We want to build a powered hip exoskeleton for hikers, runners and cyclists who run out of legs on long climbs. It's worn round the waist, helps swing the thighs, and nothing of it reaches the ground. Each hip needs 32 N m at peak, 10 N m for long stretches, and 720 degrees a second unloaded. The thigh must be free to rise 100 degrees in front, go 30 behind and move sideways, and with the power off the legs must still swing. People's arms swing past their hips, so whatever sits there can be 50 mm thick at most. Ready to wear, it should weigh no more than 2.75 kg.

One size has to fit most buyers: hips that differ by 25 mm in width, set without tools, and thighs 48 to 55 cm round. The leg parts should fold in for the bag, and the waist padding must come off for washing without opening any electronics. I want 4.3 hours at an average draw of 16 W, from a battery you swap by hand and charge with an ordinary USB-C charger. One button does everything. It must be able to cut the drives whatever the software is doing, and a knock mustn't set it off. It's used outdoors, so IP54 and -20 to 60 °C.

We plan 30,000 a year. It's a premium product: cost matters, but after weight and feel. We do final assembly, sewing and testing ourselves. Around us we have the usual suppliers for a firm like ours: sheet metal, machining, castings, forgings, plastics, rubber, gears, powder metal, extrusions, springs, circuit boards and textiles. Nobody we work with does carbon laminates.

# The design

**What the hips ask for**

The thigh cuff's centre lies 329 mm from the hip axis, so 32 N m puts 32 / 0.329 = 97 N on the thigh. The same 32 N m comes back into whatever holds the drive. In walking one hip pushes forward while the other pushes back, so the two reactions largely oppose each other.

**Where the torque goes**

1. **A stiff U behind the pelvis joins the two drives.** A soft belt about 90 mm high would have to take 32 N m as a couple of some 360 N at its edges. A tube across the back lets the opposed reactions meet as torsion, and the belt takes only what is left.

2. **The motors sit at the hips.** Motors at the back would need a belt or cable to each hip. On a pulley of 40 mm radius that is 32 / 0.04 = 800 N, led through an arm that must also change length.

3. **The U's two arms are crowned oval tubes, 34 x 14 mm with a 1.8 mm wall, in 6061-T6.** The closed section encloses about 360 mm² at mid-wall, so the shear is 32,000 / (2 x 360 x 1.8) = 25 MPa. A round 14 mm tube would see about 76 MPa and could turn in its sleeve.

**Width without tools or rattle**

4. **Each arm slides 30 mm along the 400 mm arc of a 40 x 20 mm centre tube.** The arc takes the hip forward as well as outward, so the gain is 14.6 mm a side. Nylon liners leave 0.6 mm of play in all, for the scatter of bent tubes.

5. **An over-centre lever clamps each arm.** A plain screw clamp needs a tool, and a spring pin in a row of holes keeps its play. The link's pull passes the lever's pin by 1.9 mm, which holds the lever shut. Two set screws in the hinged jaw take up tolerance and wear. I estimate that the clamp holds 11 N m of twist; above that the ovals bear on each other.

**32 N m within 50 mm**

6. **A flat outer-rotor motor drives through two planetary stages.** The motor gives 0.045 N m/A, or 1.8 N m at 40 A, from a 64 mm stator with a 7 mm stack. Direct drive would need 18 times that stack, 126 mm. One stage of the same ratio on an 18-tooth sun would need a ring of 320 teeth, 192 mm across at module 0.6.

7. **Both stages share one 60-tooth ring, with 18-tooth suns and three 21-tooth planets.** The ratio is (1 + 60/18)² = 18.8.
   - Peak: 1.8 x 18.8 x 0.95 = 32 N m, with no reserve.
   - Speed: 12 V / 0.045 / 18.8 = 14.2 rad/s, or about 810 deg/s on a low pack, before gear drag.
   - Lasting: 10 N m asks 0.56 N m of the motor, against an estimated 0.6.

8. **Each stage gets the gears it needs.** The second carries 32 / (6 x 0.0117) = 456 N a mesh, so its sun and planets are 16MnCr5, hobbed and case-hardened, with 7 mm of tooth width in mesh. The first carries about 105 N, on 3 mm sintered planets; their tooth stress must still be worked out.

9. **One crossed-roller bearing, 30 x 41 x 5 mm, carries the output.** The cuff's centre lies about 75 mm inward of it, so 97 N tilts it with 7 N m. Three 5 mm dowels on a 10.5 mm radius back up the screws' friction. Alone they would take about 1,000 N each and press the cast cover, 1.3 mm deep, with 1,000 / (5 x 1.3) = 154 MPa, about its proof stress, so they must stand deeper, in a thicker cover.

**Following a leg that isn't a machine**

10. **A free side hinge lets the thigh move sideways, 97° each way, and folds the lever in for the bag.** The cuff tilts 15° each way on its own pin.

11. **The lever is forged 6061-T6 with its knuckle in one piece.** Carbon laminate would be lighter, but we have no supplier. The blade starts on edge, where it is stiff in the drive's direction, and turns through a right angle to lie flat before the thigh.

**Energy, wires and the button**

12. **Four 21700 cells in series hold 4 x 18 = 72 Wh.** That is 72 / 16 = 4.5 h; three cells would give 3.4 h. Two drives at 28 A draw 56 A, against 60 A for cells and battery connector.

13. **The pack hooks two toes over rails in the dock, swings in by 26° and latches.** It charges by USB-C off the frame.

14. **Power and signal leads run inside the arms, with 60 mm of slack.** No wire crosses the hip joint, because all electronics stay on its fixed half.

15. **The button lies 1.1 mm below the face of the right drive.** Pressed for 0.2 s, it blocks both motor bridges until the power has been off; held for a second, it opens the power switch. Both go by wire, with no controller between.

**A belt that widens with the frame**

16. **The belt has a lumbar pad and two side parts that slide over its ends.** The dock's sealed cover stays on when the belt comes off.

**Making, at 30,000 sets a year**

- Tubes: extruded, bent soft, then aged. Each keeps one section throughout; holes and slots follow.
- Housings, output covers, gear cases, rotor hubs, belt brackets, clamp levers: die-cast A380, with draft and about 0.3 mm of stock on seats that are turned.
- Clamp collars, jaws and links: metal injection moulded 420 stainless, hardened, because they are also the clamp's spring.
- Ring gears, first planets, middle carriers: sintered. Output carriers: turned 42CrMo4.
- Dock, lumbar plate and pivot blocks: moulded PA6-GF30. Liners and thigh plates: PA6. Caps and battery case: PC-ABS grades. Dock, lumbar plate, pivot blocks and battery case have rounded inside corners.
- Gaskets are die-cut; textiles are cut and sewn.
- Bought: motors, bearings, encoders, cells, connectors, buckles, pins and screws.

**Assembly and service**

1. Fit nuts, collars and liners to the centre tube.
2. Slide in each arm with its tested harness; fit its stop screw, then jaw and lever.
3. Build each drive: motor and gearing from the inner side, board and cap from the outer.
4. Plug the drive in before the arm's mouth, then fix it and the belt bracket with four screws. The same four release it for service.
5. Fit the dock, main board and sealed cover, then the belt.
6. Pin on the levers with their cuffs.
7. Hook on the battery and test.

**Check against the brief**

The changes asked for above and below are not yet in the model that follows; the lug root holds up its release.

- Peak torque: 32 N m by calculation, without margin; a longer stack or more current must provide one; to be tested.
- Lasting 10 N m: not shown, as the estimated 0.6 N m is just 7% above the 0.56 needed; the winding's temperature must be worked out, then tested for heat.
- 720 deg/s: reached by calculation even on a low pack, where 12 V gives about 810 before gear drag; to be tested. A winding of 0.06 N m/A would give only about 610 there. The price is 1.8 / 0.045 = 40 A at peak torque, for which the driver's bridge is laid out.
- Thigh travel: met, 110° forward against 100 and 32° back against 30. Sideways the hinge turns 97° each way, but how far the cuff then drags along the thigh is still to be calculated. Without a stop the lever could turn 150° back, and a faulty drive could force a thigh past what a hip bears, so a tooth cast on the housing meets the hinge lug's rear flank at 32°. At peak torque it takes 32 / 0.047 = 680 N; a hard run against it is to be tested.
- Legs free without power: there is no brake; gear drag to be tested.
- Thickness at the hip: met, 24 + 21 = 45 mm against 50.
- Hip width: met, 2 x 14.6 = 29 mm in all against 25.
- Thighs: met, 44 to 62 cm against 48 to 55.
- Folding: each lever folds in with its own hip 45° forward and the other 30° back; a pose for both together has to be found, and in the bag to be tested.
- Washing: met; the side parts come off with four screws and the webbing drawn out of two ladder locks, and the lumbar pad is held by hook and loop.
- Mass: missed. My estimate is about 3.1 kg, chiefly from aluminium levers, tube walls and steel clamps. The 0.35 kg too much, and what lug root, output cover, motor and pack gain, must come off these, as far as strength and stiffness allow; will the buyer accept what then remains?
- Running time: 4.5 h by calculation against 4.3, which takes 16 x 4.3 = 69 of the 72 Wh. Cells at -20 °C give clearly less, so there it is missed and the pack needs more capacity; to be tested in the cold.
- Battery swap: met; one press by hand on the release key frees it. USB-C charging: the battery case has a window for the port; to be tested with common chargers.
- Button: it cuts the drives without software. The one-second hold that opens the power switch would be too slow for an emergency stop, so a delay and a latch on each driver board block both motor bridges by wire after about 0.2 s, which outlasts a knock or a click. Knocks are to be tested.
- IP54 and -20 to 60 °C: to be tested. Drives and dock have gaskets; the battery drains, and its board is varnished.
- Cost: not costed; suppliers' prices are needed before release.

The weakest spot is the root of the output cover's hinge lug. I estimate 160 MPa there at peak, about the casting alloy's proof stress, so the strength is missed, and it needs a fatigue test first. A break there could make the wearer fall: before that test the root must be thickened inward, and the belt bracket's cover cut back where the raised lug passes it, until a fatigue calculation leaves the margin usual for castings, at some cost in weight. The clamp may also knock above 11 N m, about a third of the peak torque: it must grip harder, or the liners' play must shrink.

design.py (build123d, millimetres) builds the pieces and their assembly, and ends with product, the parts list, where each made piece names the folder of its shop programs. Its other words: bodies: what moves as one, the first standing still; joins: how the copies of a body hold; joints: a tree, each at 0 in the pose drawn; after: joints that move first; holds_by: the pair that keeps a setting, or hand, or load; stops: copies that meet at the end of a range; loops: pins that close a linkage; couples: gears, screws, belts and cables; springs: their two ends; cables: drawn only; order: each copy with the way it comes from, and how far; show: about six seconds of the product at work; stands: false if it is held, hung or bolted down; slings: cloth or cord fast to two bodies; yearly: how many are made in a year; spec: the ratings, loads, sizes and flows of such a product; drives: what moves each axis; tools: tool points with their payload. Part 1 of 5:

FILE: design.py
"""Powered hip exoskeleton. x points to the wearer's rear, y to the wearer's right, z up from the cuffs' lower edge."""
from functools import cache
from math import acos, asin, atan2, ceil, comb, copysign, cos, degrees, pi, radians, sin, sqrt, tan

from build123d import *


# ---- Frame: a U of oval tube in one sloping plane
HIP_Z, HIP_Y = 386, 191.5  # the hip axis, at the seam of each drive
FRAME_TILT, FRAME_OFFSET, FRAME_DEPTH = 42, 7.5, 198  # slope; its plane above the hip axis; hip axis to the middle of the back
SPLAY = 3  # the arms open toward the front
BACK_R, BACK_ANGLE, CORNER_R = 400, 18, 95
OVAL_T, OVAL_W, OVAL_CROWN, OVAL_R = 14, 34, 60, 4.5
ARM_WALL, LINER_T, TUBE_WALL = 1.8, 1.2, 1.8  # LINER_T is the room between arm and centre tube
TUBE_END, ARM_END, WIDTH_TRAVEL = 108, 33, 30  # along the back's arc from the middle
PLUG_T, PLUG_L = 3, 8
NUT_D, DOCK_SCREW_S = 5.9, ARM_END - PLUG_T - 3.1  # the plugs stop on the rivet nuts
WIRE_HOLE_D, WIRE_HOLE_S, WIRE_HOLE_N, WIRE_N, NUT_N = 12, 10, 2.6, 8.6, 2.6  # an XT30 plug passes the hole
GROMMET_BORE, GROMMET_D, GROMMET_PANEL, GROMMET_LIP = 5, 15, 2, 1.8
LINER_START, LINER_LIP, SLIDE_PLAY = ARM_END - 2, 1.5, 0.15  # play on both faces of both liners: 0.6 in all
STOP_S, STOP_SLOT_W, CLINCH_D = 76, 5, 7.4  # a screw in a flush nut of the centre tube runs in a slot of the arm

# ---- Width clamp; its pins are given level, from the middle of the tube
COLLAR_W, COLLAR_T, JAW_W, JAW_T, CLAMP_PIN_D = 16, 2.6, 13, 2.8, 2.5
HOOK_PIN, LEVER_PIN, LINK_PIN = (1.5, -23.6), (15, -23), (24.7, -19.2)
CLAMP_ROOT_W, PADDLE_W, LINK_T, CLAMP_OPEN = 10.6, 26, 3, 80
JAW_PIN, JAW_KNUCKLE_R, JAW_TONGUE, JAW_GAP = (-1, 22), 3, 6, 1.85  # the pin in the tube's section; the jaw leaves room for the shoe
CLAMP_S, CLAMP_PLAY = TUBE_END + COLLAR_W / 2 - 0.15, 0.4
SKIRT_L, SKIRT_T, SKIRT_PLAY, SKIRT_X = 6, 0.9, 0.2, -0.15  # over the centre tube's end, and as far off centre as that is bent
SHOE, ADJUSTER, ADJUSTER_Y = (27, 11, 1.5), (4, 4), 10  # two set screws in the jaw press a steel shoe on the inner liner
BARB = (7, 2.4, 0.7)  # width, length and height of the outer liner's catch
PIN_PRESS = 0.02

# ---- Hip drive; z points outward from the seam, x along the arm
DRIVE_R, DRIVE_OUT, DRIVE_IN, SEAM = 42.5, 24, -21, 0.25
CROWN_R, FACE_R, FACE_SCREW_R, RIM_SEAM = 32.5, 24.5, 12.5, -38
CONE_R, CONE_Z = DRIVE_R - 0.2, -9.2  # where the cone of the turning half meets its rim
ARM_Z, NECK_END, SPIGOT_END = 4.5, 56, 86  # the spigot is only screwed in the arm, so that the drive comes off
HIP_BACK, HIP_FORWARD = 32, 110  # a tooth on the housing ends the way back
ARM_SCREWS = [(x, y) for x in (50, 69) for y in (-9, 9)]
# The inside of the drive
HOUSING_PARTING, FLOOR_Z, FLOOR_TOP = 3, 14.9, 16.4
CORE_TURN = 12  # the board and the gear case face the wires in the neck
CASE_R, CASE_TOP, CASE_T, CASE_SCREW_R = 40.4, 1.5, 2, 37.9
SNAP_R, SNAP_LIP_R, SNAP_Z = 38.6, 39, 18
STATOR_D, STATOR_BORE, STACK_Z, STACK, END_TURNS, SLOTS, POLES = 64, 44, 5.8, 7, 1.6, 36, 42
AIR_GAP, MAGNET_T, ROTOR_D, WEB_Z, WEB_T = 0.4, 1.1, 69.6, 2.5, 1.2
ROTOR_BEARING, ROTOR_BEARING_Z, SHAFT_TOP = (8, 16, 5), 5.4, 15.2  # 688
SHAFT_D = ROTOR_BEARING[0] + 0.005  # k5
SENSE_MAGNET = (6, 2.5)  # flush in the shaft's end, facing the encoder on the board's underside
MODULE, SUN_TEETH, PLANET_TEETH, RING_TEETH, BACKLASH = 0.6, 18, 21, 60, 0.05
STAGE_RATIO = 1 + RING_TEETH / SUN_TEETH
PLANET_R = MODULE * (SUN_TEETH + PLANET_TEETH) / 2
FIRST_Z, FIRST_W, SECOND_Z, SECOND_W, CARRIER_Z, CARRIER_T = -1.7, 3, -11.5, 7, -4.3, 2.4
SUN_SHANK_D, SUN_SHANK_TOP, FIRST_BORE, SECOND_BORE, BEARING_PRESS, GLUE_GAP = 5, 10.5, 4.5, 7, 0.01, 0.02
RING_D, RING_PLAY, RING_STOCK, RING_RELIEF_D = 42, 0.03, 0.1, 42.6  # the ring gear's ground band sits in a turned H7 seat
KEY_R, KEY_H, KEY_PLAY, WHEEL_RUN_OUT = 1.5, 5, 0.25, 0.8  # its keys stand loose in cast pockets, which the retaining compound fills
MAIN_BEARING, MAIN_BEARING_Z = (30, 41, 5), -17.9  # slim crossed roller bearing
RING_Z = MAIN_BEARING_Z + MAIN_BEARING[2]
FLANGE_Z, OUTPUT_PIN = MAIN_BEARING_Z - 0.5, (4, 13.8)  # the planets' pins are pressed flush with the flange
DOWEL, DOWEL_PLAY, DOWEL_R, DOWEL_Z, DOWEL_FLOOR = (5, 6), 0.05, 10.5, FLANGE_Z - 1.6, FLANGE_Z - 1.8
DRIVER_D, DRIVER_Z, DRIVER_SCREW_R, BOARD_T = 72, 17, 16, 1.2
LEAD_R, LEAD_SLOT, PHASES, ENCODER_TURN = 33.5, 2, (120, 180, 240), 60  # the heavy leads lie in plated slots of the board's edge, and are soldered from above
POWER_LANE, LEAD_SPREAD = 2.4, 2  # the power leads lie to each side of the signal lead
POWER_WIRE, SIGNAL_WIRE, ENCODER_WIRE, PHASE_WIRE, DRIVE_SOCKET_X = 2.2, 1.8, 0.8, 1.6, SPIGOT_END + 5
SIGNAL_POLES, ENCODER_POLES = 3, 4  # the encoder's plug has a blank fourth pole, so that the two can't be swapped
BOARD_PLUG_H, BOARD_SOCKET_L, BOARD_PLUG_OUT, BOARD_PITCH = 2.9, 4.25, 2, 1  # JST SH, side entry
BOARD_PLUG, ENCODER_PLUG = (((poles + 2) * BOARD_PITCH, BOARD_PLUG_H) for poles in (SIGNAL_POLES, ENCODER_POLES))
SIGNAL_NOTCH, ENCODER_NOTCH = (30.5, 2.2), (32, 5)  # where the thin leads pass the board's edge: radius and width
POWER_PLUG, POWER_PITCH, SIGNAL_PLUG, PLUG_L_OUT = (10.2, 5.2), 5, (7.9, 4.8), 5  # XT30 and JST PH: width and height
ROTOR_GAP, LEAD_SLEEVE = 0.6, (2.4, 3, 14)
SCALE_R, SCALE_Z, ENCODER_PITCH, LEAD_HOLE_D, LEAD_CIRCLE_R = 30.5, -9.5, 1.8, LEAD_SLEEVE[1] + 0.1, 0.55
SWITCH_R, SWITCH_H, SWITCH_GAP = 4.7, 2.5, 0.3  # C&K PTS810
WELL_R, WELL_FLOOR, WELL_HOLE_R, BUTTON_TOP, BUTTON_TRAVEL = 11, 21, 7, 22.8, 0.7
DRIVER_HEAD = (3.8, 2)
STOCK = 0.3  # on the castings' machined faces

# ---- Side hinge and leg lever
HINGE_X, HINGE_Z, HINGE_SKEW = -66, -2.5, 26
LUG_W, LUG_BOTTOM, LUG_COVER_TOP, LUG_SCREW = 37, -7.5, 3.4, (-50, 8.5)
LUG_FLOOR, LUG_WELL, LUG_COVER_START = -1, -4.5, 10.2  # the ears' roots have the lug's full height up to its cover
LUG_ROOT_R, LUG_BLEND_R, LUG_ROOT_ARC = (4, 7), 16, (137, 63)  # its rear and front flank flow into the rim, its inner face into the cone; from which angle, and over how much
BACKING_ARC, FORK_R = (110, 120), 0.5  # the thick wall behind the lug, and the corners between the ears
STOP_W, STOP_TOP, STOP_FRONT = 8, 9.5, 3.2  # the ribs on the ears; from the pin
KNUCKLE_D, KNUCKLE_W, KNUCKLE_PLAY, HINGE_PIN_D, HINGE_PIN_L, LEVER_GAP = 11.6, 16, 0.15, 5, 30, 6.5
HINGE_SWING = 97  # each way, till the blade lies on the ribs; inward it folds
BUSH = (HINGE_PIN_D, HINGE_PIN_D + 2, 6)  # one in each ear; wrapped, sold oversize for an H7 bore
LOCK_SCREW_LEAN, LOCK_SCREW_L, HINGE_PLUG_L = 27, 4, 4
LEVER_ROOT = 14  # straight below the hinge
LEVER_REAR = [32, (-128, -203, 253), (-160, -162, 216), 53]  # lead-in, control points and lead-out of the edge that turns outward
LEVER_FRONT = [24, (-154, -162, 256), (-161, -150, 255), 76]  # and of the edge that turns inward
LEVER_SECTIONS = [(0, 2.5, 2, 2), (0.15, 2.3, 1.9, 1.8), (0.4, 2.5, 1.6, 1.6), (0.7, 2.4, 1.4, 1.2), (1, 2.2, 1.1, 0.02)]  # place, edge radius, outer and inner crown
TIP_X, TIP_W, TIP_TOP, TIP_BOTTOM = -159, 31, 102, 25
TIP_RIDGE = [(1.8, 13.2, 104.5, 114), (3.6, 9.5, 105.5, 108)]  # across the inner face, above the pivot block: height, half width, from, to

# ---- Cuffs
CUFF_Y, CUFF_Z, CUFF_X = 101, 63, -64
CUFF_FRONT_R, CUFF_REAR_R, CUFF_STRETCH = 70, 77, 29
CUFF_PAD_T, CUFF_STRAP_T, CUFF_BINDING = 5, 4, 5
PLATE_T, PLATE_W, PLATE_H, PLATE_RIB = 2.5, 122, 80, 33
CUFF_TILT, BLOCK_L, BLOCK_W, BLOCK_SCREW, TILT_PIN = 15, 60, 24, 19, (3, 20)
CUFF_STRAP = [(450, 42, 0), (370, 53, 300), (270, 58.5, 500), (175, 55.5, 200), (117, 45, 14)]  # round the thigh, half height, corner radius
CUFF_PAD = [(-92, 43, 0), (65, 43, 8)]
CUFF_PANEL = [(124, -42, 0), (150, -49.5, 0), (177, 54, 0), (124, 42, 0)]
CUFF_TAB = [(167.5, 18, 0), (175, 16, 0), (182, 42, 0), (174.5, 44, 0)]
CUFF_EYES = [(131, 37, 3), (162, 38.5, 3), (129.5, -35, 3), (146, -35, 3)]  # round the thigh, height, diameter
CUFF_WEBBING_W, WEBBING_T, BAR_D, BUCKLE_S, BUCKLE_BARS = 30, 1, 3.4, 86.5, 21

# ---- Belt
BELT_Z, BELT_LEAN, BELT_BACK = 487, 8, 101
BELT_BACK_R, BELT_BACK_ANGLE, BELT_CORNER_R, BELT_SIDE, BELT_FRONT_R = 285, 25, 70, 26, 130
BELT_T, BELT_BINDING, STRAP_T, WING_T = 4, 6, 1.5, 2
# The belt has three parts: a lumbar pad, and two side parts that slide over its ends when the arms are drawn out
LUMBAR_TOP, LUMBAR_TUCK = [(135, 48, 150), (200, 34, 10)], 7  # round the waist, height, corner radius; how far its ends lie inside the side parts
LUMBAR_BOTTOM = [(200, 4, 10), (135, -6, 35), (72, -64, 50)]
BELT_TOP = [(134, 37.6, 4), (187, 42.3, 20), (255, 48, 250), (335, 36, 200), (398, 33, 14)]
BELT_BOTTOM = [(398, -3, 14), (340, -20, 200), (243, -26, 14), (216, -60, 12), (196, -54, 14), (142, -11.5, 0)]
SIDE_START, STRAP_START, STRAP_TONGUE = 131, 64, (4, 24)  # where the side pads and back straps begin
BELT_LOWEST, BELT_WEBBING_W, BELT_WEBBING_H, BELT_BARS = -70, 38, 15, 57  # the buckle
WING_EDGE = [(139, 38, 0), (240, -27, 0)]
PANEL_EDGE = [(185, 41.5, 0), (277, -23.5, 0)]
BELT_HANGER, HANGER_T = [(172, -25, 3), (198, -51, 3), (215, -56, 3), (235, -28, 3), (205, -9, 3), (174, -11, 3)], 2  # doubled webbing
BELT_TAB = [(198, 32, 0), (193, 25, 0), (218, 7.5, 0), (223, 14.5, 0)]
BRACKET_T, BRACKET_CRANK = 3, 11.2
BELT_SCREWS, NUT_BARREL, NUT_PLATE, NUT_SEAT = [(46, 35), (61, 35)], 6.2, (29, 12, 1.2), 1.8  # on the bracket; the nut plate lies so far behind it
COVER_H, COVER_T, COVER_STUDS, STUD_D, STUD_GRIP = 3.6, 1.1, [(53.5, 35), (71, 34)], 3, 1.5  # the bracket's cover
ANCHOR_W, ANCHOR_H, ANCHOR_SEWN, ANCHOR_TAIL = 30, 3, 100, 126  # the webbing that ties each side part to the lumbar plate
LOCK_BARS, LOCK_SLOT, LOCK_T, LOCK_RAIL = [(33, 41), (44, 51)], 3, 4, 3.5  # its ladder lock: grip bar and nose bar, from the middle
TAPE = (50, 34, 0.75)  # hook and loop between lumbar pad and plate
BELT_TAIL, CUFF_TAIL, CUFF_WEBBING_END, STITCH_D = 75, 105, 235, 1.5  # webbing to let out, and where the cuff's is sewn

# ---- Battery and its dock; z from the middle of the battery
PACK_Z, PACK_R, PACK_ARCH, PACK_WALL, BASE_T = 474, 320, 595, 1.8, 1.6
PACK_RINGS = [(130, 97, 84, 31.3, -36.5, 10, 26), (156, 92, 82, 30.6, -27.5, 10, 19), (164, 87, 76, 25.5, -19.5, 12, 13)]  # x, half width above and below, top, bottom, corner radii
PACK_BACK, PACK_FACE = PACK_RINGS[0][0], PACK_RINGS[2][0]
PACK_LIP = (1, 3, 0.1)  # thickness at its tip, height and play of the lip over which the shell is welded
RELEASE_W, RELEASE_PRESS, KEY_BOTTOM, KEY_SKIN = 24, 7, 21.5, 0.8
# The inside of battery and dock
CELL_D, CELL_L, CELL_X, CELL_Y, CELL_ROWS, CRADLES = 21.3, 70.4, 146.3, 39.5, (-8.5, 13), (38, 64)  # 21700
RELEASE_PIN, RELEASE_ARM_W, SPRING_X, SPRING_Z, SPRING_L, SPRING_FREE, SPRING_D, SPRING_WIRE = (143, 26.4), 10, 154, 16.2, 9, 13, 5, 0.6
SHELF_W, SHELF_END, SHELF_UNDER = 6, 160, 14
PACK_BOARD_X, PACK_BOARD, PACK_SCREWS = 133, (60, -26, 28.5), [(-24, -22.5), (24, -22.5)]  # a driver reaches them below the cells
USB_Y, USB_W, USB_END = 19, 13, PACK_BOARD_X + 6.4  # the window takes a USB-C plug's overmould of 12.35 x 6.5
PEGS, PEG_D, PEG_END = [(-24, 14), (24, 14)], 5, 124.5
TOE_Y, TOE_W, TOE_T, RAIL_R, TOE_PLAY, PACK_SWING = 24, 14, 2.2, 4.6, 0.1, 26
CELL_BUTTON, CELL_RING, DIVIDER_T, DIVIDER_RIBS = (8.5, 0.5), (9, 20, 0.5), 1.4, (-1.5, 5)
BEAD_D, BEAD_ALONG, BEAD_HOLES = 2.4, 10, [(-9.5, 2.4), (7.5, 2.4)]  # the cells' thermistors, and where their leads enter the board
TAB_Y, TAB_Z, BALANCE_Y = 3.5, (-16.5, 7.8), 1.5  # where the cells' tabs and balance leads enter the board
CONTACT_Z, CONTACT_W, CONTACT_H, BLADES = -9, 24, 7, (-9, -4.5, 0, 4.5, 9)
DOCK_BACK, DOCK_WALL, DOCK_W, DOCK_BOTTOM, DOCK_TOP, NOSE_W, NOSE_BOTTOM = PACK_BACK - 0.3, 2, 124, -31, 55, 80, 32
DOCK_FRONT, LID_T, LID_LIP, DOCK_GASKET = 115, 2.2, (1.2, 3), (2.8, 1.5, 1)  # the lip's thickness and height; the gasket's width, free and squeezed thickness
LID_RIBS, RIB_T = (36, 48), 1.8
DOCK_SCREWS, WELL_X, DOCK_WASHER = [(y, z) for y in (-50, 50) for z in (-19, 24)], 121.4, (4.3, 9, 0.8)
MAIN_BOARD_X, MAIN_BOARD, MAIN_SCREWS, SOCKET_Y = 121.2, (84, -20, 22), [(y, z) for y in (-33, 33) for z in (-13, 16)], 17
SIGNAL_Y, POWER_SOCKET_L, SIGNAL_SOCKET_L = 4.8, 13, 7.6

# ---- Inside corners of the mouldings
WALL_FILLET, RIB_FILLET, SEAT_FILLET = 1.1, 0.8, 0.5  # between walls; at the roots of ribs and bosses; where another piece lies close


# ---- Places
def other(place):
    """The same place on the wearer's right; the piece's own y is turned round."""
    p, across = Plane(place), lambda v: Vector(v.X, -v.Y, v.Z)
    return Plane(across(p.origin), x_dir=across(p.x_dir), z_dir=across(p.z_dir)).location


def both(place):
    return [place, other(place)]


def point(place, *at):
    return (place * Pos(*at)).position


def station(s):
    """On the back's arc, in the frame's plane: x outward, y along the tube."""
    return Pos(FRAME_DEPTH - BACK_R, 0) * Rot(0, 0, degrees(s / BACK_R)) * Pos(BACK_R, 0)


def around(r, count, start=0, z=0):
    return [Rot(0, 0, start + 360 * k / count) * Pos(r, 0, z) for k in range(count)]


def sloped(x, y):
    """A level point of the clamp, in the tube's section."""
    return tuple(Vector(x, y).rotate(Axis.Z, -FRAME_TILT))[:2]


FLIP = Rot(180, 0, 0)
SLOPE = Pos(0, 0, HIP_Z) * Rot(0, -FRAME_TILT, 0)
FRAME = SLOPE * Pos(0, 0, FRAME_OFFSET)
ARC_AXIS = Axis((FRAME_DEPTH - BACK_R, 0, 0), (0, 0, 1))
HIP_IN_FRAME = Pos(0, -HIP_Y, -FRAME_OFFSET) * Rot(0, 0, SPLAY) * Rot(90, 0, 0)
HIP = FRAME * HIP_IN_FRAME
CORE = Rot(0, 0, CORE_TURN)
HINGE_IN_HIP = Pos(HINGE_X, FRAME_OFFSET, HINGE_Z) * Rot(0, 0, HINGE_SKEW - 90)  # x along the pin, y toward the drive
HINGE = HIP * HINGE_IN_HIP
CLAMPS = [FRAME * station(side * CLAMP_S) * Rot(90, 0, 0) for side in (-1, 1)]
CUFFS = [Pos(CUFF_X, side * CUFF_Y, CUFF_Z) for side in (-1, 1)]
PLATE_R = CUFF_FRONT_R + CUFF_PAD_T + PLATE_T
TIP_FACE = TIP_X + LEVER_SECTIONS[-1][1] + LEVER_SECTIONS[-1][3] - CUFF_X  # from the cuff's middle, like the next two
TILT_X = -PLATE_R - 4.5
BLOCK_FACE = TILT_X - (BLOCK_L / 2 * sin(radians(CUFF_TILT)) + TILT_X + PLATE_R) / cos(radians(CUFF_TILT))
BELT = Pos(0, 0, BELT_Z) * Rot(0, -BELT_LEAN, 0)
PACK = Pos(0, 0, PACK_Z)
FRAME_IN_PACK, BELT_IN_PACK = PACK.inverse() * FRAME, PACK.inverse() * BELT
REARWARD, FORWARD = Plane.YZ.location, Plane(Vector(), x_dir=(0, -1, 0), z_dir=(-1, 0, 0)).location
CELL_TURN = degrees(CELL_Y / PACK_R)
CELLS = [Pos(CELL_X, side * CELL_Y, z) * Rot(0, 0, side * CELL_TURN) * Rot(90 * way, 0, 0) for side in (-1, 1) for z, way in zip(CELL_ROWS, (-1, 1))]
PIVOT = (DOCK_BACK - TOE_Y ** 2 / (2 * PACK_R), DOCK_BOTTOM + 0.5)  # x and z of the dock's lower edge, about which the battery swings in
DOCK_NUTS = [station(side * DOCK_SCREW_S) * Pos(-OVAL_T / 2 - LINER_T - TUBE_WALL, 0, NUT_N) * Rot(0, -90, 0) for side in (-1, 1)]
WIRE_HOLES = [station(side * WIRE_HOLE_S) * Pos(-OVAL_T / 2 - LINER_T - TUBE_WALL, 0, WIRE_HOLE_N) * Rot(0, -90, 0) for side in (-1, 1)]
STOP_SCREWS = [station(side * STOP_S) * Pos(-OVAL_T / 2 - LINER_T - TUBE_WALL, 0) * Rot(0, -90, 0) for side in (-1, 1)]
LOW, HIGH = (Align.CENTER, Align.CENTER, Align.MIN), (Align.CENTER, Align.CENTER, Align.MAX)


# ---- Sketches
def corner_arcs(corners, closed=True):
    """For each corner (x, y, radius) of a polygon: where its arc starts, its middle and where it ends."""
    spots, arcs = [Vector(*c[:2]) for c in corners], []
    for k, (c, p) in enumerate(zip(corners, spots)):
        if len(c) < 3 or not c[2] or not closed and k in (0, len(corners) - 1):
            arcs.append((p, p, p))
            continue
        back, on = (spots[k - 1] - p).normalized(), (spots[(k + 1) % len(spots)] - p).normalized()
        half = acos(back.dot(on)) / 2
        arcs.append((p + back * (c[2] / tan(half)), p + (back + on).normalized() * (c[2] / sin(half) - c[2]), p + on * (c[2] / tan(half))))
    return arcs


def outline_edges(corners, closed=True):
    arcs, edges = corner_arcs(corners, closed), []
    for k, (start, middle, end) in enumerate(arcs):
        if (end - start).length > 1e-6:
            edges.append(Edge.make_three_point_arc(start, middle, end))
        if (closed or k < len(arcs) - 1) and (arcs[(k + 1) % len(arcs)][0] - end).length > 1e-6:
            edges.append(Edge.make_line(end, arcs[(k + 1) % len(arcs)][0]))
    return edges


def outline(corners, plane=Plane.XY):
    """A polygon with rounded corners, facing the way its plane faces."""
    face = Face(Wire(outline_edges(corners)))
    return plane * (face if face.normal_at().Z > 0 else -face)


def oblong(x0, x1, y0, y1, r=0, plane=Plane.XY):
    return outline([(x0, y0, r), (x1, y0, r), (x1, y1, r), (x0, y1, r)], plane)


def back_to_back(corners):
    return [(-s, h, r) for s, h, r in corners[::-1]]


def half_section(*corners):
    """Radius and height of a round piece, to revolve about z."""
    return outline(corners, Plane.XZ)


def ring_section(bore, outside, z0, z1):
    return half_section((bore / 2, z0), (outside / 2, z0), (outside / 2, z1), (bore / 2, z1))


def oval(grow=0, plane=Plane.XY, low=0, high=0, rise=0):
    """The tube's section, flat toward the wearer and crowned outside; low, high and rise flare it."""
    r, half, mid = OVAL_R + grow, (OVAL_W + low + high) / 2 - OVAL_R, (high - low) / 2
    lean = asin(half / (OVAL_CROWN - OVAL_R))
    inner, outer = OVAL_R - OVAL_T / 2, OVAL_T / 2 + rise - OVAL_CROWN + (OVAL_CROWN - OVAL_R) * cos(lean)
    at = lambda x, side, angle: Vector(x + r * cos(angle), mid + side * (half + r * sin(angle)))
    edges = [Edge.make_three_point_arc(at(outer, -1, lean), (OVAL_T / 2 + rise + grow, mid), at(outer, 1, lean)),
             Edge.make_three_point_arc(*(at(outer, 1, a) for a in (lean, 1, pi / 2))), Edge.make_line(at(outer, 1, pi / 2), at(inner, 1, pi / 2)),
             Edge.make_three_point_arc(*(at(inner, 1, a) for a in (pi / 2, 2, pi))), Edge.make_line(at(inner, 1, pi), at(inner, -1, pi)),
             Edge.make_three_point_arc(*(at(inner, -1, a) for a in (pi, 2, pi / 2))), Edge.make_line(at(inner, -1, pi / 2), at(outer, -1, pi / 2)),
             Edge.make_three_point_arc(*(at(outer, -1, a) for a in (pi / 2, 1, lean)))]
    return plane * Face(Wire(edges))


def across_tube(s):
    return Plane(station(s) * Rot(90, 0, 0))


def gear(teeth, z=0, internal=False, backlash=BACKLASH):
    """Involute teeth, one on +x; internal: the room inside a ring gear."""
    pitch, pressure = MODULE * teeth / 2, radians(20)
    base, involute = pitch * cos(pressure), lambda a: tan(a) - a
    root, tip = (pitch - 0.85 * MODULE, pitch + 1.25 * MODULE) if internal else (pitch - 1.25 * MODULE, pitch + MODULE)
    thick = pi * MODULE / 2 + (backlash if internal else -backlash)
    half = lambda r: thick / 2 / pitch + involute(pressure) - involute(acos(min(base / r, 1)))
    edges, start = [], max(base, root)
    for k in range(teeth):
        at = lambda r, side, tooth=k: Vector(r, 0, z).rotate(Axis.Z, degrees(2 * pi * tooth / teeth + side * half(r)))
        flank = (start, (start + tip) / 2, tip)
        edges += [Edge.make_three_point_arc(*(at(r, -1) for r in flank)), Edge.make_line(at(tip, -1), at(tip, 1)), Edge.make_three_point_arc(*(at(r, 1) for r in flank[::-1]))]
        gap = [at(start, 1), *([at(root, 1), at(root, -1, k + 1)] if root < start else []), at(start, -1, k + 1)]
        edges += [Edge.make_line(a, b) for a, b in zip(gap, gap[1:])]
    return Face(Wire(edges))


def drafted(face, up, down, taper=1, top_taper=None):
    """A body that narrows both ways from the parting face."""
    with BuildPart() as body:
        extrude(face, amount=up, taper=top_taper or taper)
        extrude(-face, amount=down, taper=taper)
    return body.part


def roots(face):
    """Where ribs and bosses stand on a face."""
    return [edge for wire in face.inner_wires() for edge in wire.edges()]


def corners_of(part, least=15):
    """The edges at which two faces meet in a kink of so many degrees or more."""
    normals = {}
    for face in part.faces():
        for edge in face.edges():
            normals.setdefault(edge, []).append(face.normal_at(edge @ 0.5))
    return ShapeList(edge for edge, pair in normals.items() if pair[0].get_angle(pair[-1]) >= least)


def mirrored(part):
    with BuildPart() as right:
        add(part)
        mirror(about=Plane.XZ, mode=Mode.REPLACE)
    return right.part


# ---- Frame
def make_centre_tube():
    with BuildPart() as tube:
        revolve(oval(LINER_T + TUBE_WALL, across_tube(-TUBE_END)) - oval(LINER_T, across_tube(-TUBE_END)), ARC_AXIS, degrees(2 * TUBE_END / BACK_R))
        for places, d in ((DOCK_NUTS, NUT_D + 0.1), (WIRE_HOLES, WIRE_HOLE_D), (STOP_SCREWS, CLINCH_D)):
            with Locations(*places):
                Cylinder(d / 2, 6, mode=Mode.SUBTRACT)
    return tube.part


def arm_legs():
    """From the drive: the first straight, the corner's angle, the second straight and the back arc's angle."""
    start, end = point(HIP_IN_FRAME, NECK_END, FRAME_OFFSET, ARM_Z), station(-BACK_R * radians(BACK_ANGLE)).position
    a, b = radians(SPLAY), radians(90 - BACK_ANGLE)
    rest = end - start - Vector(sin(b) - sin(a), cos(a) - cos(b)) * CORNER_R
    first, second = (rest.X * sin(b) - rest.Y * cos(b)) / sin(b - a), (rest.Y * cos(a) - rest.X * sin(a)) / sin(b - a)
    return first, degrees(b - a), second, BACK_ANGLE - degrees(ARM_END / BACK_R)


ARM_START = HIP_IN_FRAME * Plane((NECK_END, FRAME_OFFSET, ARM_Z), x_dir=(0, 0, 1), z_dir=(1, 0, 0)).location


def arm_path():
    first, corner, second, back = arm_legs()
    start = Plane(ARM_START)
    with BuildLine() as path:
        side = Line(start.origin, start.origin + start.z_dir * first)
        bend = JernArc(side @ 1, side % 1, CORNER_R, corner)
        link = Line(bend @ 1, bend @ 1 + (bend % 1) * second)
        JernArc(link @ 1, link % 1, BACK_R, back)
    return path.wire()


STOP_SLOT = station(WIDTH_TRAVEL / 2 - STOP_S) * Plane((-OVAL_T / 2, 0, 0), x_dir=(0, 1, 0), z_dir=(-1, 0, 0)).location  # x toward the arm's end
STOP_RUN = WIDTH_TRAVEL / 2 * (BACK_R - OVAL_T / 2) / BACK_R
STOP_SLOT_ENDS = (-STOP_RUN - 0.5, STOP_RUN - (STOP_SLOT_W - 4) / 2)  # its centres; the M4 screw meets the inner end only


def make_arm_tube():
    with BuildPart() as arm:
        sweep(oval(0, Plane(ARM_START)) - oval(-ARM_WALL, Plane(ARM_START)), arm_path())
        with Locations(*[HIP_IN_FRAME * Pos(x, FRAME_OFFSET + y, ARM_Z - OVAL_T / 2) for x, y in ARM_SCREWS if x > NECK_END]):
            Cylinder(4.5 / 2, 6, mode=Mode.SUBTRACT)
        with BuildSketch(Plane(STOP_SLOT)):
            SlotCenterPoint((sum(STOP_SLOT_ENDS) / 2, 0), (STOP_SLOT_ENDS[1], 0), STOP_SLOT_W)
        extrude(amount=ARM_WALL + 1, both=True, mode=Mode.SUBTRACT)
    return arm.part


LINER_END, LINER_AXIS = CLAMP_S + COLLAR_W / 2 + 0.15 + LINER_LIP, Axis((-BACK_R, 0, 0), (0, 0, 1))
LINER_SPLIT, LINER_GAP, LINER_BACK = -0.7, 2, LINER_T - SLIDE_PLAY
BARB_S = CLAMP_S - COLLAR_W / 2 + BARB[1] + 0.3  # its square face


def along_liner(face, s0, s1):
    """A section, from s0 inward to s1."""
    return revolve(face.rotate(LINER_AXIS, degrees((LINER_END - s0) / BACK_R)), LINER_AXIS, degrees((s0 - s1) / BACK_R), mode=Mode.PRIVATE)


def liner(side):
    """Half of the sleeve in which an arm slides. It floats between the tubes, and is changed with the arm drawn out: the outer snaps into the collar, the inner hangs on the stop screw.
    Inside the clamp each has a raised seat, which the clamp draws onto the arm."""
    on_tube = lambda s: station(-LINER_END).inverse() * station(-s)
    with BuildPart() as half:
        add(along_liner(oval(LINER_BACK, Plane.XZ), LINER_END, LINER_START))
        extrude(oval(LINER_T + 0.8, Plane.XZ), amount=-LINER_LIP)
        add(along_liner(oval(SLIDE_PLAY, Plane.XZ), LINER_END + 1, LINER_START - 1), mode=Mode.SUBTRACT)
        seat = (oval(2 * SLIDE_PLAY, Plane.XZ) - oval(0, Plane.XZ)) & oblong(side * 2, side * 15, -SHOE[0] / 2, SHOE[0] / 2, plane=Plane.XZ)
        add(along_liner(seat.face(), CLAMP_S + COLLAR_W / 2, CLAMP_S - COLLAR_W / 2))
        add(along_liner(oblong(LINER_SPLIT + side * LINER_GAP / 2, side * 15, -25, 25, plane=Plane.XZ), LINER_END + 1, LINER_START - 1), mode=Mode.INTERSECT)
        if side > 0:
            x, (width, length, height) = OVAL_T / 2 + LINER_BACK, BARB
            extrude(outline([(x - 0.5, 0), (x + height, 0), (x + height, 0.6), (x - 0.1, length), (x - 0.5, length)], Plane(on_tube(BARB_S))), amount=width / 2, both=True)
        else:
            with Locations(on_tube(STOP_S) * Rot(0, -90, 0)):
                Cylinder(4.4 / 2, OVAL_T, align=LOW, mode=Mode.SUBTRACT)
    return half.part


def make_outer_liner():
    return liner(1)


def make_inner_liner():
    return liner(-1)


def make_clamp_shoe():
    """Spreads the thrust of the two adjusting screws over both edges of the arm's flat."""
    with BuildPart() as shoe:
        with BuildSketch():
            RectangleRounded(*SHOE[:2], 2)
        extrude(amount=SHOE[2])
    return shoe.part


def make_slide_plug():
    """Leads the arm's end into the liners, keeps its edge off the wires, and stops it on the rivet nut. The harness passes its window with the plugs on."""
    with BuildPart() as plug:
        extrude(-oval(-SLIDE_PLAY), amount=PLUG_T, taper=12)
        loft([oval(-ARM_WALL - SLIDE_PLAY), oval(-ARM_WALL - 0.3, Plane.XY.offset(PLUG_L))])
        loft([oval(-ARM_WALL - 1.4, Plane.XY.offset(-PLUG_T)), oval(-ARM_WALL - 1.25, Plane.XY.offset(PLUG_L))], mode=Mode.SUBTRACT)
    return plug.part


# ---- Width clamp; x outward, y across the frame's plane, z along the tube
LEVEL = Plane(Rot(0, 0, -FRAME_TILT))
COLLAR_LUGS = [[(-6, -5), (-1.5, -27.5, 2), (7, -27.5, 1), (7, -12)], [(10, -12), (10, -27.5, 1), (19.5, -27.5, 3), (19.5, -16, 6), (15, -5)]]


COLLAR_PARTING, SKIRT_BORE = 1 - COLLAR_W / 2, LINER_T + TUBE_WALL + SKIRT_PLAY
ADJUSTERS = [Pos(-OVAL_T / 2 - LINER_BACK - SHOE[2] - ADJUSTER[1], side * ADJUSTER_Y) * Rot(0, -90, 0) for side in (-1, 1)]


def collar_ring(side):
    return oval(LINER_BACK + COLLAR_T) if side > 0 else Pos(-JAW_GAP, 0) * oval(LINER_T + JAW_T)


def collar_blank(face, side):
    """A section, drawn out to the width of the collar or of the jaw."""
    if side < 0:
        return drafted(face, JAW_W / 2, JAW_W / 2, 0.6)
    return drafted(Pos(0, 0, COLLAR_PARTING) * face, COLLAR_W / 2 - COLLAR_PARTING, COLLAR_W / 2 + COLLAR_PARTING, 0.6)


def collar_slots(side, reach=26):
    """The room between the lugs for the lever's root, or for the link and the lower adjusting screw."""
    below = Plane(Rot(0, 0, -FRAME_TILT) * Pos(0, -9) * Rot(90, 0, 0))
    x0, x1, w = (8.5, 24, CLAMP_ROOT_W + CLAMP_PLAY) if side > 0 else (-10, 8.5, ADJUSTER[0] + CLAMP_PLAY)
    with BuildPart() as slots:
        extrude(oblong(x0, x1, -w / 2, w / 2, plane=below), amount=reach, taper=-0.6)
        add(collar_blank(collar_ring(side), side), mode=Mode.SUBTRACT)
    return slots.part


def tongue_slot(reach=12):
    """The room between the collar's ears for the jaw's tongue."""
    r, half = JAW_KNUCKLE_R + 0.3, (JAW_TONGUE + CLAMP_PLAY) / 2
    with BuildPart() as slot:
        extrude(oblong(-2 * r, r, -half, half, plane=Plane(Pos(JAW_PIN) * Rot(0, 0, -FRAME_TILT) * Pos(0, -r) * Rot(-90, 0, 0))), amount=reach, taper=-0.6)
    return slot.part


def collar_bore():
    """What the core forms: the skirt's bore, the half of the liner's seat that faces it, and the notch for the liner's barb."""
    shoulder, skirt = -COLLAR_W / 2, lambda grow, z: Pos(SKIRT_X, 0, z) * oval(SKIRT_BORE + grow)
    tube_end = Plane(CLAMPS[0].inverse() * FRAME * across_tube(-TUBE_END).location)
    with BuildPart() as bore:
        loft([skirt(0, COLLAR_PARTING), skirt(0.08, shoulder - SKIRT_L)])
        extrude(oblong(-5.5, 15, -25, 25, plane=tube_end), amount=2, mode=Mode.SUBTRACT)  # leaves the shoulder, on the collar's side only
        loft([oval(LINER_BACK), Pos(0, 0, shoulder - 0.5) * oval(LINER_BACK + 0.085)])
        extrude(oblong(0, OVAL_T / 2 + LINER_BACK + BARB[2] + 0.3, -BARB[0] / 2 - 0.5, BARB[0] / 2 + 0.5, plane=Plane.XY.offset(shoulder - 0.5)), amount=BARB_S - CLAMP_S - shoulder + 0.65, taper=1)
    return bore.part


def collar_side(side):
    """What lies on the collar's or the jaw's side of hinge and slit."""
    x, slit = JAW_PIN[0] + side * 0.5, (COLLAR_LUGS[1][0][0] if side > 0 else COLLAR_LUGS[0][-1][0]) + side * 0.05
    return outline([(x, 40), (x, -5), sloped(slit, -10), sloped(slit, -50), (side * 60, -45), (side * 60, 40)])


@cache
def collar_moulding(side):
    """The left collar (1), whose skirt is bonded over the centre tube and which carries the lever, or the jaw (-1) that is hinged to it."""
    (x, y), r = JAW_PIN, JAW_KNUCKLE_R
    with BuildSketch() as ring:
        add(collar_ring(side))
        add(collar_side(side), mode=Mode.INTERSECT)
    with BuildSketch() as ear:
        with Locations(JAW_PIN):
            Circle(r)
            add(outline([(side * 0.8 * r, 0.55 * r), (6.5 if side > 0 else -9, -4.5), (side * 2, -4.5), (0, -0.8 * r)]))
    with BuildPart() as collar:
        add([collar_blank(face, side) for face in (ring.face(), outline(COLLAR_LUGS[side > 0], LEVEL))])
        if side > 0:
            add(collar_blank(ear.face(), side))
            loft([Pos(SKIRT_X, 0, z) * oval(SKIRT_BORE + SKIRT_T - draft) for z, draft in ((COLLAR_PARTING, 0), (-COLLAR_W / 2 - SKIRT_L, 0.08))])
            loft([oval(LINER_BACK), Pos(0, 0, COLLAR_W / 2) * oval(LINER_BACK + 0.08)], mode=Mode.SUBTRACT)
            add([collar_bore(), collar_slots(side), tongue_slot()], mode=Mode.SUBTRACT)
        else:
            for end in (-1, 1):  # room for the collar's ears
                extrude(oblong(x - r - 0.3, x + r, y - 8, y + 8), amount=JAW_W / 2, dir=(0, 0, end), taper=-1, mode=Mode.SUBTRACT)
            add(drafted(ear.face(), JAW_TONGUE / 2, JAW_TONGUE / 2))
            for end in (-1, 1):
                loft([Pos(-JAW_GAP, 0, z) * oval(LINER_T + draft) + Pos(0, 0, z) * oblong(-5, 5, -OVAL_W / 2 - LINER_T - draft, OVAL_W / 2 + LINER_T + draft) for z, draft in ((0, 0), (end * JAW_W / 2, 0.07))], mode=Mode.SUBTRACT)
            add(collar_slots(side), mode=Mode.SUBTRACT)
    return collar.part


COLLAR_HOLES = {1: [(sloped(*LEVER_PIN), CLAMP_PIN_D), (JAW_PIN, CLAMP_PIN_D)], -1: [(sloped(*HOOK_PIN), CLAMP_PIN_D), (JAW_PIN, CLAMP_PIN_D + 0.1)]}  # for spring pins


@cache
def collar_half(side):
    with BuildPart() as half:
        add(collar_moulding(side))
        for at, d in COLLAR_HOLES[side]:
            with Locations(at):
                Cylinder(d / 2, 2 * COLLAR_W, mode=Mode.SUBTRACT)
        if side < 0:
            with Locations(*ADJUSTERS):
                Cylinder(ADJUSTER[0] / 2, 3 * ADJUSTER[1], mode=Mode.SUBTRACT)
    return half.part


def make_left_clamp_collar():
    return collar_half(1)


def make_right_clamp_collar():
    return mirrored(make_left_clamp_collar())


def make_clamp_jaw():
    return collar_half(-1)


PADDLE_X, PADDLE_PARTING = OVAL_T / 2 + SKIRT_X + SKIRT_BORE + SKIRT_T, 14
PADDLE_SIDE = [(3, -39, 5), (13, -34, 8), (16.5, -22, 12), (16.5, 4, 80), (14.6, 24), (PADDLE_X, 24), (PADDLE_X, -21.5, 7), (-13.5, -23.6, 3.6)]


def clamp_lever_plan():
    """The lever as seen from outside: a narrow root and a wide paddle, with bevelled edges."""
    root, half = CLAMP_ROOT_W / 2, PADDLE_W / 2
    edge = [(-42, root), (-21, root, 12), (-6, half, 15), (21, half, 11)]
    return drafted(outline([*edge, *[(y, -z, *r) for y, z, *r in edge[::-1]]], Plane.YZ.offset(PADDLE_PARTING)), 3, 25, 0.6, 35)


def link_slot():
    with BuildPart() as slot:
        for end, reach in ((-19.5, -25), (-27, 3)):
            extrude(oblong(-44, end, -(LINK_T + CLAMP_PLAY) / 2, (LINK_T + CLAMP_PLAY) / 2, plane=Plane.YZ.offset(PADDLE_PARTING)), amount=reach, taper=-0.8)
    return slot.part


def clamp_lever_casting():
    window = lambda grow, x: oblong(-15 - grow, 14 + grow, -4.5 - grow, 4.5 + grow, 4 + grow, Plane.YZ.offset(PADDLE_PARTING + x))
    with BuildPart() as lever:
        extrude(outline(PADDLE_SIDE), amount=PADDLE_W, both=True)
        add(clamp_lever_plan(), mode=Mode.INTERSECT)
        loft([window(0.2, -5), window(0, 0), window(2.1, 3)], ruled=True, mode=Mode.SUBTRACT)
        add(link_slot(), mode=Mode.SUBTRACT)
    return lever.part


def make_clamp_lever():
    with BuildPart() as lever:
        add(clamp_lever_casting())
        for pin, d in ((LEVER_PIN, CLAMP_PIN_D + 0.1), (LINK_PIN, CLAMP_PIN_D - PIN_PRESS)):
            with Locations(sloped(*pin)):
                Cylinder(d / 2, 2 * COLLAR_W, mode=Mode.SUBTRACT)
    return lever.part


def make_clamp_link():
    """Draws the jaw shut; its line of pull passes the lever's pin by 1.9 mm, and holds the lever against its stop. Link, jaw and collar are the clamp's spring: with the screws turned
    half a turn past touching it pulls 340 N and presses the shoe with 650 N; at dead centre it pulls 660 N, and bears 470 MPa of 1100."""
    with BuildPart() as link:
        with BuildSketch(LEVEL):
            with BuildLine():
                ThreePointArc((0.3, -26), (16, -30.8), (28.2, -19.6))
                Line((28.2, -19.6), (23.5, -19.6))
                ThreePointArc((23.5, -19.6), (15, -26), (3.2, -22))
                Line((3.2, -22), (0.3, -26))
            make_face()
            for at, r in ((LINK_PIN, 3.7), (HOOK_PIN, 3)):
                with Locations(at):
                    Circle(r)
                    Circle(CLAMP_PIN_D / 2 + 0.075, mode=Mode.SUBTRACT)
        extrude(amount=LINK_T / 2, both=True)
    return link.part


# ---- Hip drive, drawn for the left side
NECK = [(NECK_END, 0, 0, 0), (49, 0.3, 0.2, 0.3), (42, 2, 0.8, 1.5), (35, 8, 3.2, 3), (28, 15, 6, 3.6)]  # x, flare below, above and outward
CASE_SCREWS = [CORE * p for p in around(CASE_SCREW_R, 6, 30)]
DRIVER_SCREWS = around(DRIVER_SCREW_R, 3, 60)
ENCODER = Rot(0, 0, ENCODER_TURN)
ENCODER_LEAD = ENCODER * Pos(CASE_SCREW_R, 0)
SIGNAL_SOCKET = Pos(24, -11.5, BOARD_T) * Rot(0, 0, -5)  # on the driver board; the mouths face +y
ENCODER_SOCKET = ENCODER * Pos(26.5, 0, BOARD_T) * Rot(0, 0, -90)
POCKET_TOP = 7.1
HOUSING_BORE = [(CASE_R - 0.3, -5), (CASE_R - 0.3, SEAM), (CASE_R - 0.7, FLOOR_Z, 1)]


def potted(lane):
    """Where a lead of the harness enters the potting, with z straight toward its slot in the board."""
    start, end = point(CORE, 45.2, lane - 1.2, 5.3), point(CORE, LEAD_R + 0.3, LEAD_SPREAD * lane, DRIVER_Z)
    return Plane(start, z_dir=end - start).location


def across_neck(x):
    return Plane((x, FRAME_OFFSET, ARM_Z), x_dir=(0, 0, 1), z_dir=(1, 0, 0))


def neck_pocket():
    """Cores the neck and the spigot from the inner side, round four screw bosses, and leads the wires up to the board."""
    floor, (near, far) = Plane((0, FRAME_OFFSET, ARM_Z - OVAL_T / 2 - 0.5)), (ARM_SCREWS[0][0], ARM_SCREWS[-1][0])
    with BuildPart() as pocket:
        extrude(oblong(33, SPIGOT_END + 3, -5.2, 5.2, plane=floor), amount=20, taper=1.5)
        extrude(outline([(SPIGOT_END + 9, -4), (SPIGOT_END + 9, POCKET_TOP), (51, POCKET_TOP), (42, 11), (38, FLOOR_Z - 0.2), (32, FLOOR_Z - 0.2), (32, -4)], Plane.XZ), amount=30, both=True, mode=Mode.INTERSECT)
        for x0, x1 in ((34, near - 4.2), (near + 4.2, far - 4.2), (far + 4.2, SPIGOT_END + 3)):
            extrude(oblong(x0, x1, -11.8, 11.8, 1.5, floor), amount=POCKET_TOP - floor.origin.Z, taper=3)
    return pocket.part


def neck_relief():
    """Under the neck's upper edge, where the lug stands when the thigh is fully raised."""
    with BuildPart() as relief:
        extrude(oblong(-60, 0, 0, FRAME_OFFSET + LUG_W / 2 + 0.6, plane=Plane(Rot(0, 0, -HIP_FORWARD) * Pos(0, 0, -5))), amount=5 + LUG_COVER_TOP + 0.5, taper=1)
        revolve(half_section((0, -6), (DRIVE_R, -6), (DRIVE_R + 0.2, 5), (0, 5)), Axis.Z, mode=Mode.SUBTRACT)
    return relief.part


def rear_stop():
    """A tooth that hangs across the seam. The lug's rear flank meets it when the thigh is fully back."""
    face = FRAME_OFFSET - LUG_W / 2 + 0.05  # at the parting; the draft of tooth and lug leaves 0.05 between them
    with BuildPart() as tooth:
        add(drafted(outline([(-51, face, 1), (-47.5, face - 8, 2.5), (-30, face - 8), (-30, face)], Plane(Rot(0, 0, HIP_BACK) * Pos(0, 0, HOUSING_PARTING))), 6, 8))
        revolve(half_section((0, -6), (DRIVE_R + 3.6, -6), (DRIVE_R + 3.5, SEAM), (0, SEAM)), Axis.Z, mode=Mode.SUBTRACT)  # clears the turning half and the lug's root
    return tooth.part

def housing_windows():
    """Ways through the floor for the harness, for the motor's leads, and for the output encoder's with their plug on; the gear case of each drive uses one of those two."""
    floor = Plane(CORE).offset(FLOOR_Z - 0.3)
    with BuildPart() as windows:
        for angle, half, inner in ((0, 7.5, LEAD_R - 3), *[(side * ENCODER_TURN, 3.5, LEAD_R - 2) for side in (-1, 1)], *[(angle, 2.2, LEAD_R - 5) for angle in PHASES]):
            extrude(oblong(inner, LEAD_R + 3.1, -half, half, 2, Plane(floor.location * Rot(0, 0, angle))), amount=2.5)
        for angle, half in ((0, 11), (-ENCODER_TURN, 5), (ENCODER_TURN, 5)):  # the floor slopes up to the window, so that the leads pass well over the rotor
            revolve(half_section((LEAD_R, FLOOR_Z - 1), (CASE_R - 1.2, FLOOR_Z - 1), (CASE_R - 1.2, FLOOR_Z - 0.2), (LEAD_R + 3.5, FLOOR_Z + 0.75), (LEAD_R, FLOOR_Z + 0.75)).rotate(Axis.Z, CORE_TURN + angle - half), Axis.Z, 2 * half)
    return windows.part


@cache
def housing_casting():
    boss_r, seat_r, hub_r, lip_z = ROTOR_BEARING[1] / 2 + 2, ROTOR_BEARING[1] / 2 - 0.3, STATOR_BORE / 2, ROTOR_BEARING_Z + 2 * ROTOR_BEARING[2]
    with BuildPart() as housing:
        revolve(half_section((0, SEAM), (DRIVE_R - 0.1, SEAM), (DRIVE_R, HOUSING_PARTING), (DRIVE_R - 0.3, FLOOR_TOP, 1.5), (SNAP_LIP_R + 0.05, FLOOR_TOP), (SNAP_LIP_R, SNAP_Z + 0.4),
                             (SNAP_LIP_R - 0.5, SNAP_Z + 0.9), (SNAP_R - 1.1, SNAP_Z + 0.9), (SNAP_R - 1.2, FLOOR_TOP), (0, FLOOR_TOP)), Axis.Z)
        with BuildPart():  # the neck flares into the ring, and clears the turning half
            loft([oval(0, across_neck(x), high, low, rise) for x, low, high, rise in NECK])
            revolve(ring_section(0, 2 * DRIVE_R + 1.6, -5, SEAM), Axis.Z, mode=Mode.SUBTRACT)
        extrude(Pos(0, 0, 0.05 - SLIDE_PLAY) * oval(-ARM_WALL - SLIDE_PLAY, across_neck(NECK_END)), amount=SPIGOT_END - NECK_END)  # its flat lies on the tube's
        add(rear_stop())
        add(neck_relief(), mode=Mode.SUBTRACT)
        revolve(half_section((0, -5), *HOUSING_BORE, (0, FLOOR_Z)), Axis.Z, mode=Mode.SUBTRACT)
        add(neck_pocket(), mode=Mode.SUBTRACT)
        revolve(half_section((hub_r - 1.6, STACK_Z), (hub_r + STOCK, STACK_Z), (hub_r + 0.5, STACK_Z + STACK - STOCK), (hub_r + 1.3, STACK_Z + STACK - STOCK), (hub_r + 1.4, FLOOR_Z), (hub_r - 1.9, FLOOR_Z)), Axis.Z)  # the stator's seat
        revolve(half_section((0, ROTOR_BEARING_Z), (boss_r, ROTOR_BEARING_Z), (boss_r + 0.3, FLOOR_Z), (0, FLOOR_Z)), Axis.Z)
        for place in DRIVER_SCREWS:
            extrude(oblong(boss_r - DRIVER_SCREW_R, hub_r - 1 - DRIVER_SCREW_R, -0.9, 0.9, plane=Plane(CORE * Rot(0, 0, 60) * place * Pos(0, 0, FLOOR_Z) * FLIP)), amount=6, taper=1.5)
            with Locations(CORE * place * Pos(0, 0, FLOOR_Z - 2)):
                Cone(2.3, 2.4, 2, align=LOW)
            with Locations(CORE * place * Pos(0, 0, FLOOR_TOP)):
                Cone(2.5, 2.4, DRIVER_Z - FLOOR_TOP, align=LOW)
        for place in CASE_SCREWS:
            extrude(outline([(-2.6, -2.7, 2.5), (3.2, -2.7), (3.2, 2.7), (-2.6, 2.7, 2.5)], Plane(place * Pos(0, 0, FLOOR_Z) * FLIP)), amount=FLOOR_Z - CASE_TOP + 0.3, taper=1)
        revolve(half_section((0, ROTOR_BEARING_Z), (seat_r + 0.7, ROTOR_BEARING_Z), (seat_r, ROTOR_BEARING_Z + 0.7), (seat_r - 0.2, lip_z - STOCK), (seat_r - 0.8, lip_z - STOCK), (seat_r - 0.8, FLOOR_TOP), (0, FLOOR_TOP)), Axis.Z, mode=Mode.SUBTRACT)
        add(housing_windows(), mode=Mode.SUBTRACT)
        with Locations(Rot(0, 0, RIM_SEAM) * Pos(DRIVE_R + 0.1, 0) * Rot(0, -1.2, 0)):  # a hairline across the rim
            Box(0.8, 0.8, 2 * FLOOR_TOP, rotation=(0, 0, 45), mode=Mode.SUBTRACT)
    return housing.part


def tapped(place, d, core, thread, drilled):
    """A blind tapped hole along the place's z, with its drill's point."""
    with BuildPart() as hole:
        revolve(half_section((0, -1), (d / 2, -1), (d / 2, thread), (core / 2, thread), (core / 2, drilled), (0, drilled + 0.18 * core)), Axis.Z)
    return hole.part.moved(place)


ARM_TAP, CASE_TAP = 8.2, 5.2


@cache
def make_left_motor_housing():
    with BuildPart() as housing:
        add(housing_casting())
        revolve(ring_section(2 * CASE_R - 20, 2 * CASE_R, -1, CASE_TOP), Axis.Z, mode=Mode.SUBTRACT)  # pilot of the gear case
        revolve(ring_section(STATOR_BORE - 0.04, STATOR_BORE + 10, STACK_Z - 1, STACK_Z + STACK), Axis.Z, mode=Mode.SUBTRACT)
        revolve(ring_section(0, ROTOR_BEARING[1] + GLUE_GAP, ROTOR_BEARING_Z, ROTOR_BEARING_Z + 2 * ROTOR_BEARING[2]), Axis.Z, mode=Mode.SUBTRACT)
        revolve(ring_section(2 * SNAP_R, 2 * SNAP_R + 4, FLOOR_TOP, SNAP_Z), Axis.Z, mode=Mode.SUBTRACT)  # the cap snaps in here
        add([tapped(p * Pos(0, 0, CASE_TOP), 2.5, 2.05, CASE_TAP, CASE_TAP + 1) for p in CASE_SCREWS], mode=Mode.SUBTRACT)
        add([tapped(Pos(x, FRAME_OFFSET + y, ARM_Z - OVAL_T / 2), 4, 3.3, ARM_TAP, ARM_TAP + 1.2) for x, y in ARM_SCREWS], mode=Mode.SUBTRACT)
        with Locations(*[CORE * p * Pos(0, 0, FLOOR_Z) for p in DRIVER_SCREWS]):
            Cylinder(2 / 2, 6, mode=Mode.SUBTRACT)
    return housing.part


def make_right_motor_housing():
    return mirrored(make_left_motor_housing())


CAP_R, CAP_Z, CAP_T = 40.6, FLOOR_TOP + 0.7, 1.4
BOARD_TOP = DRIVER_Z + BOARD_T


def cap_inside():
    return [(SNAP_R + 0.45, CAP_Z), (SNAP_R + 0.05, CAP_Z + 0.5), (SNAP_R + 0.05, SNAP_Z), (SNAP_LIP_R + 0.1, SNAP_Z), (SNAP_LIP_R + 0.05, SNAP_Z + 1.3, 0.5), (CROWN_R - 0.2, DRIVE_OUT - 1 - CAP_T)]


def cap(well):
    """A ring inside stands on the heads of the board's screws, so that a push on the cap goes into the housing."""
    foot = BOARD_TOP + DRIVER_HEAD[1]
    with BuildPart() as lid:
        with BuildSketch(Plane.XZ):
            with BuildLine():
                add(outline_edges([(CROWN_R, DRIVE_OUT - 1), (CAP_R - 0.1, SNAP_Z + 2.3, 1.4), (CAP_R, CAP_Z), *cap_inside()], closed=False))
                TangentArc((0, DRIVE_OUT), (CROWN_R, DRIVE_OUT - 1), tangent=(1, 0))
                TangentArc((0, DRIVE_OUT - CAP_T), cap_inside()[-1], tangent=(1, 0))
                Line((0, DRIVE_OUT), (0, DRIVE_OUT - CAP_T))
            make_face()
            add(outline([(DRIVER_SCREW_R - 0.45, foot), (DRIVER_SCREW_R + 0.45, foot), (DRIVER_SCREW_R + 0.5, DRIVE_OUT - 1), (DRIVER_SCREW_R - 0.5, DRIVE_OUT - 1)]))
            if well:  # for the key
                add(outline([(0, WELL_FLOOR - 1.1), (WELL_R + 1.2, WELL_FLOOR - 1.1, 0.8), (WELL_R + 1.3, DRIVE_OUT - 1), (0, DRIVE_OUT - 1)]))
                add(outline([(-1, BOARD_TOP), (WELL_HOLE_R, BOARD_TOP), (WELL_HOLE_R, WELL_FLOOR), (WELL_R, WELL_FLOOR), (WELL_R + 0.05, BUTTON_TOP + 0.4), (WELL_R + 0.85, DRIVE_OUT), (-1, DRIVE_OUT + 1)]), mode=Mode.SUBTRACT)
        revolve(axis=Axis.Z)
    return lid.part


def make_left_cap():
    return cap(False)


def make_right_cap():
    return cap(True)


BUTTON_RIM_R, BUTTON_STIFF_R = WELL_R - 1.4, WELL_HOLE_R + 1.2


def make_power_button():
    """A stiff key on a thin web, bonded into the cap's well. Its ring works the board's switch, and 0.25 mm later it lands on the well's floor. The status lamps shine through it."""
    under, web, foot = WELL_FLOOR + BUTTON_TRAVEL, BUTTON_TOP - 0.5, BOARD_TOP + SWITCH_H + SWITCH_GAP
    with BuildPart() as button:
        revolve(half_section((0, BUTTON_TOP), (WELL_R - 0.08, BUTTON_TOP, 0.3), (WELL_R - 0.04, WELL_FLOOR), (BUTTON_RIM_R, WELL_FLOOR), (BUTTON_RIM_R - 0.1, web), (BUTTON_STIFF_R + 0.1, web), (BUTTON_STIFF_R, under),
                             (SWITCH_R + 0.8, under), (SWITCH_R + 0.7, foot), (SWITCH_R - 0.7, foot), (SWITCH_R - 0.8, under), (0, under)), Axis.Z)
    return button.part


def make_power_switch():
    with BuildPart() as switch:
        Box(3.2, 4.2, SWITCH_H - 0.4, align=LOW)
        Cylinder(1, SWITCH_H, align=LOW)
    return switch.part


def make_harness_strain_relief():
    """Potting, poured against a mandrel before the rotor goes in: it seals the leads' way, keeps them off the rotor, and sets their ends at the board's slots."""
    clear_r, clear_z = ROTOR_D / 2 + ROTOR_GAP, STACK_Z + STACK + ROTOR_GAP
    with BuildPart() as elbow:
        revolve(half_section((clear_r, STACK_Z + 1), (CASE_R + 1, STACK_Z - 2), (CASE_R + 1, FLOOR_Z - 0.3), (LEAD_R - 1.5, FLOOR_Z - 0.3), (LEAD_R - 1.5, clear_z), (clear_r, clear_z)).rotate(Axis.Z, CORE_TURN - 10.5), Axis.Z, 21)
        add(housing_casting(), mode=Mode.SUBTRACT)
    with BuildPart() as potting:
        add(neck_pocket())
        extrude(oblong(30, ARM_SCREWS[0][0] - 4.6, -10, 25, plane=Plane.XY.offset(SEAM)), amount=FLOOR_Z, mode=Mode.INTERSECT)
        Cylinder(CASE_R - 0.02, 4 * FLOOR_Z, mode=Mode.SUBTRACT)
        add(elbow.part)
        for lane, d in ((-POWER_LANE, POWER_WIRE), (0, SIGNAL_WIRE), (POWER_LANE, POWER_WIRE)):
            with Locations(potted(lane)):
                Cylinder(d / 2, 36, mode=Mode.SUBTRACT)
    return potting.part


def make_encoder_lead_seal():  # potting round the three leads in their sleeve
    with BuildPart() as seal:
        Cylinder(LEAD_SLEEVE[0] / 2, CASE_T, align=LOW)
        with PolarLocations(LEAD_CIRCLE_R, 3):
            Hole(ENCODER_WIRE / 2)
    return seal.part


def flat_ring(bore, outside, t):
    with BuildPart() as ring:
        with BuildSketch():
            Circle(outside / 2)
            Circle(bore / 2, mode=Mode.SUBTRACT)
        extrude(amount=t)
    return ring.part


GASKET, SHIELD, THERMAL_PAD = (2 * SNAP_R + 0.2, 2 * SNAP_R + 6.2, 1), (13, 50, 0.5), (40, 50, 0.75)  # bore, outside, free thickness


def make_cap_gasket():
    return flat_ring(*GASKET)


def make_grease_shield():
    return flat_ring(*SHIELD)


def make_thermal_pad():
    return flat_ring(*THERMAL_PAD)
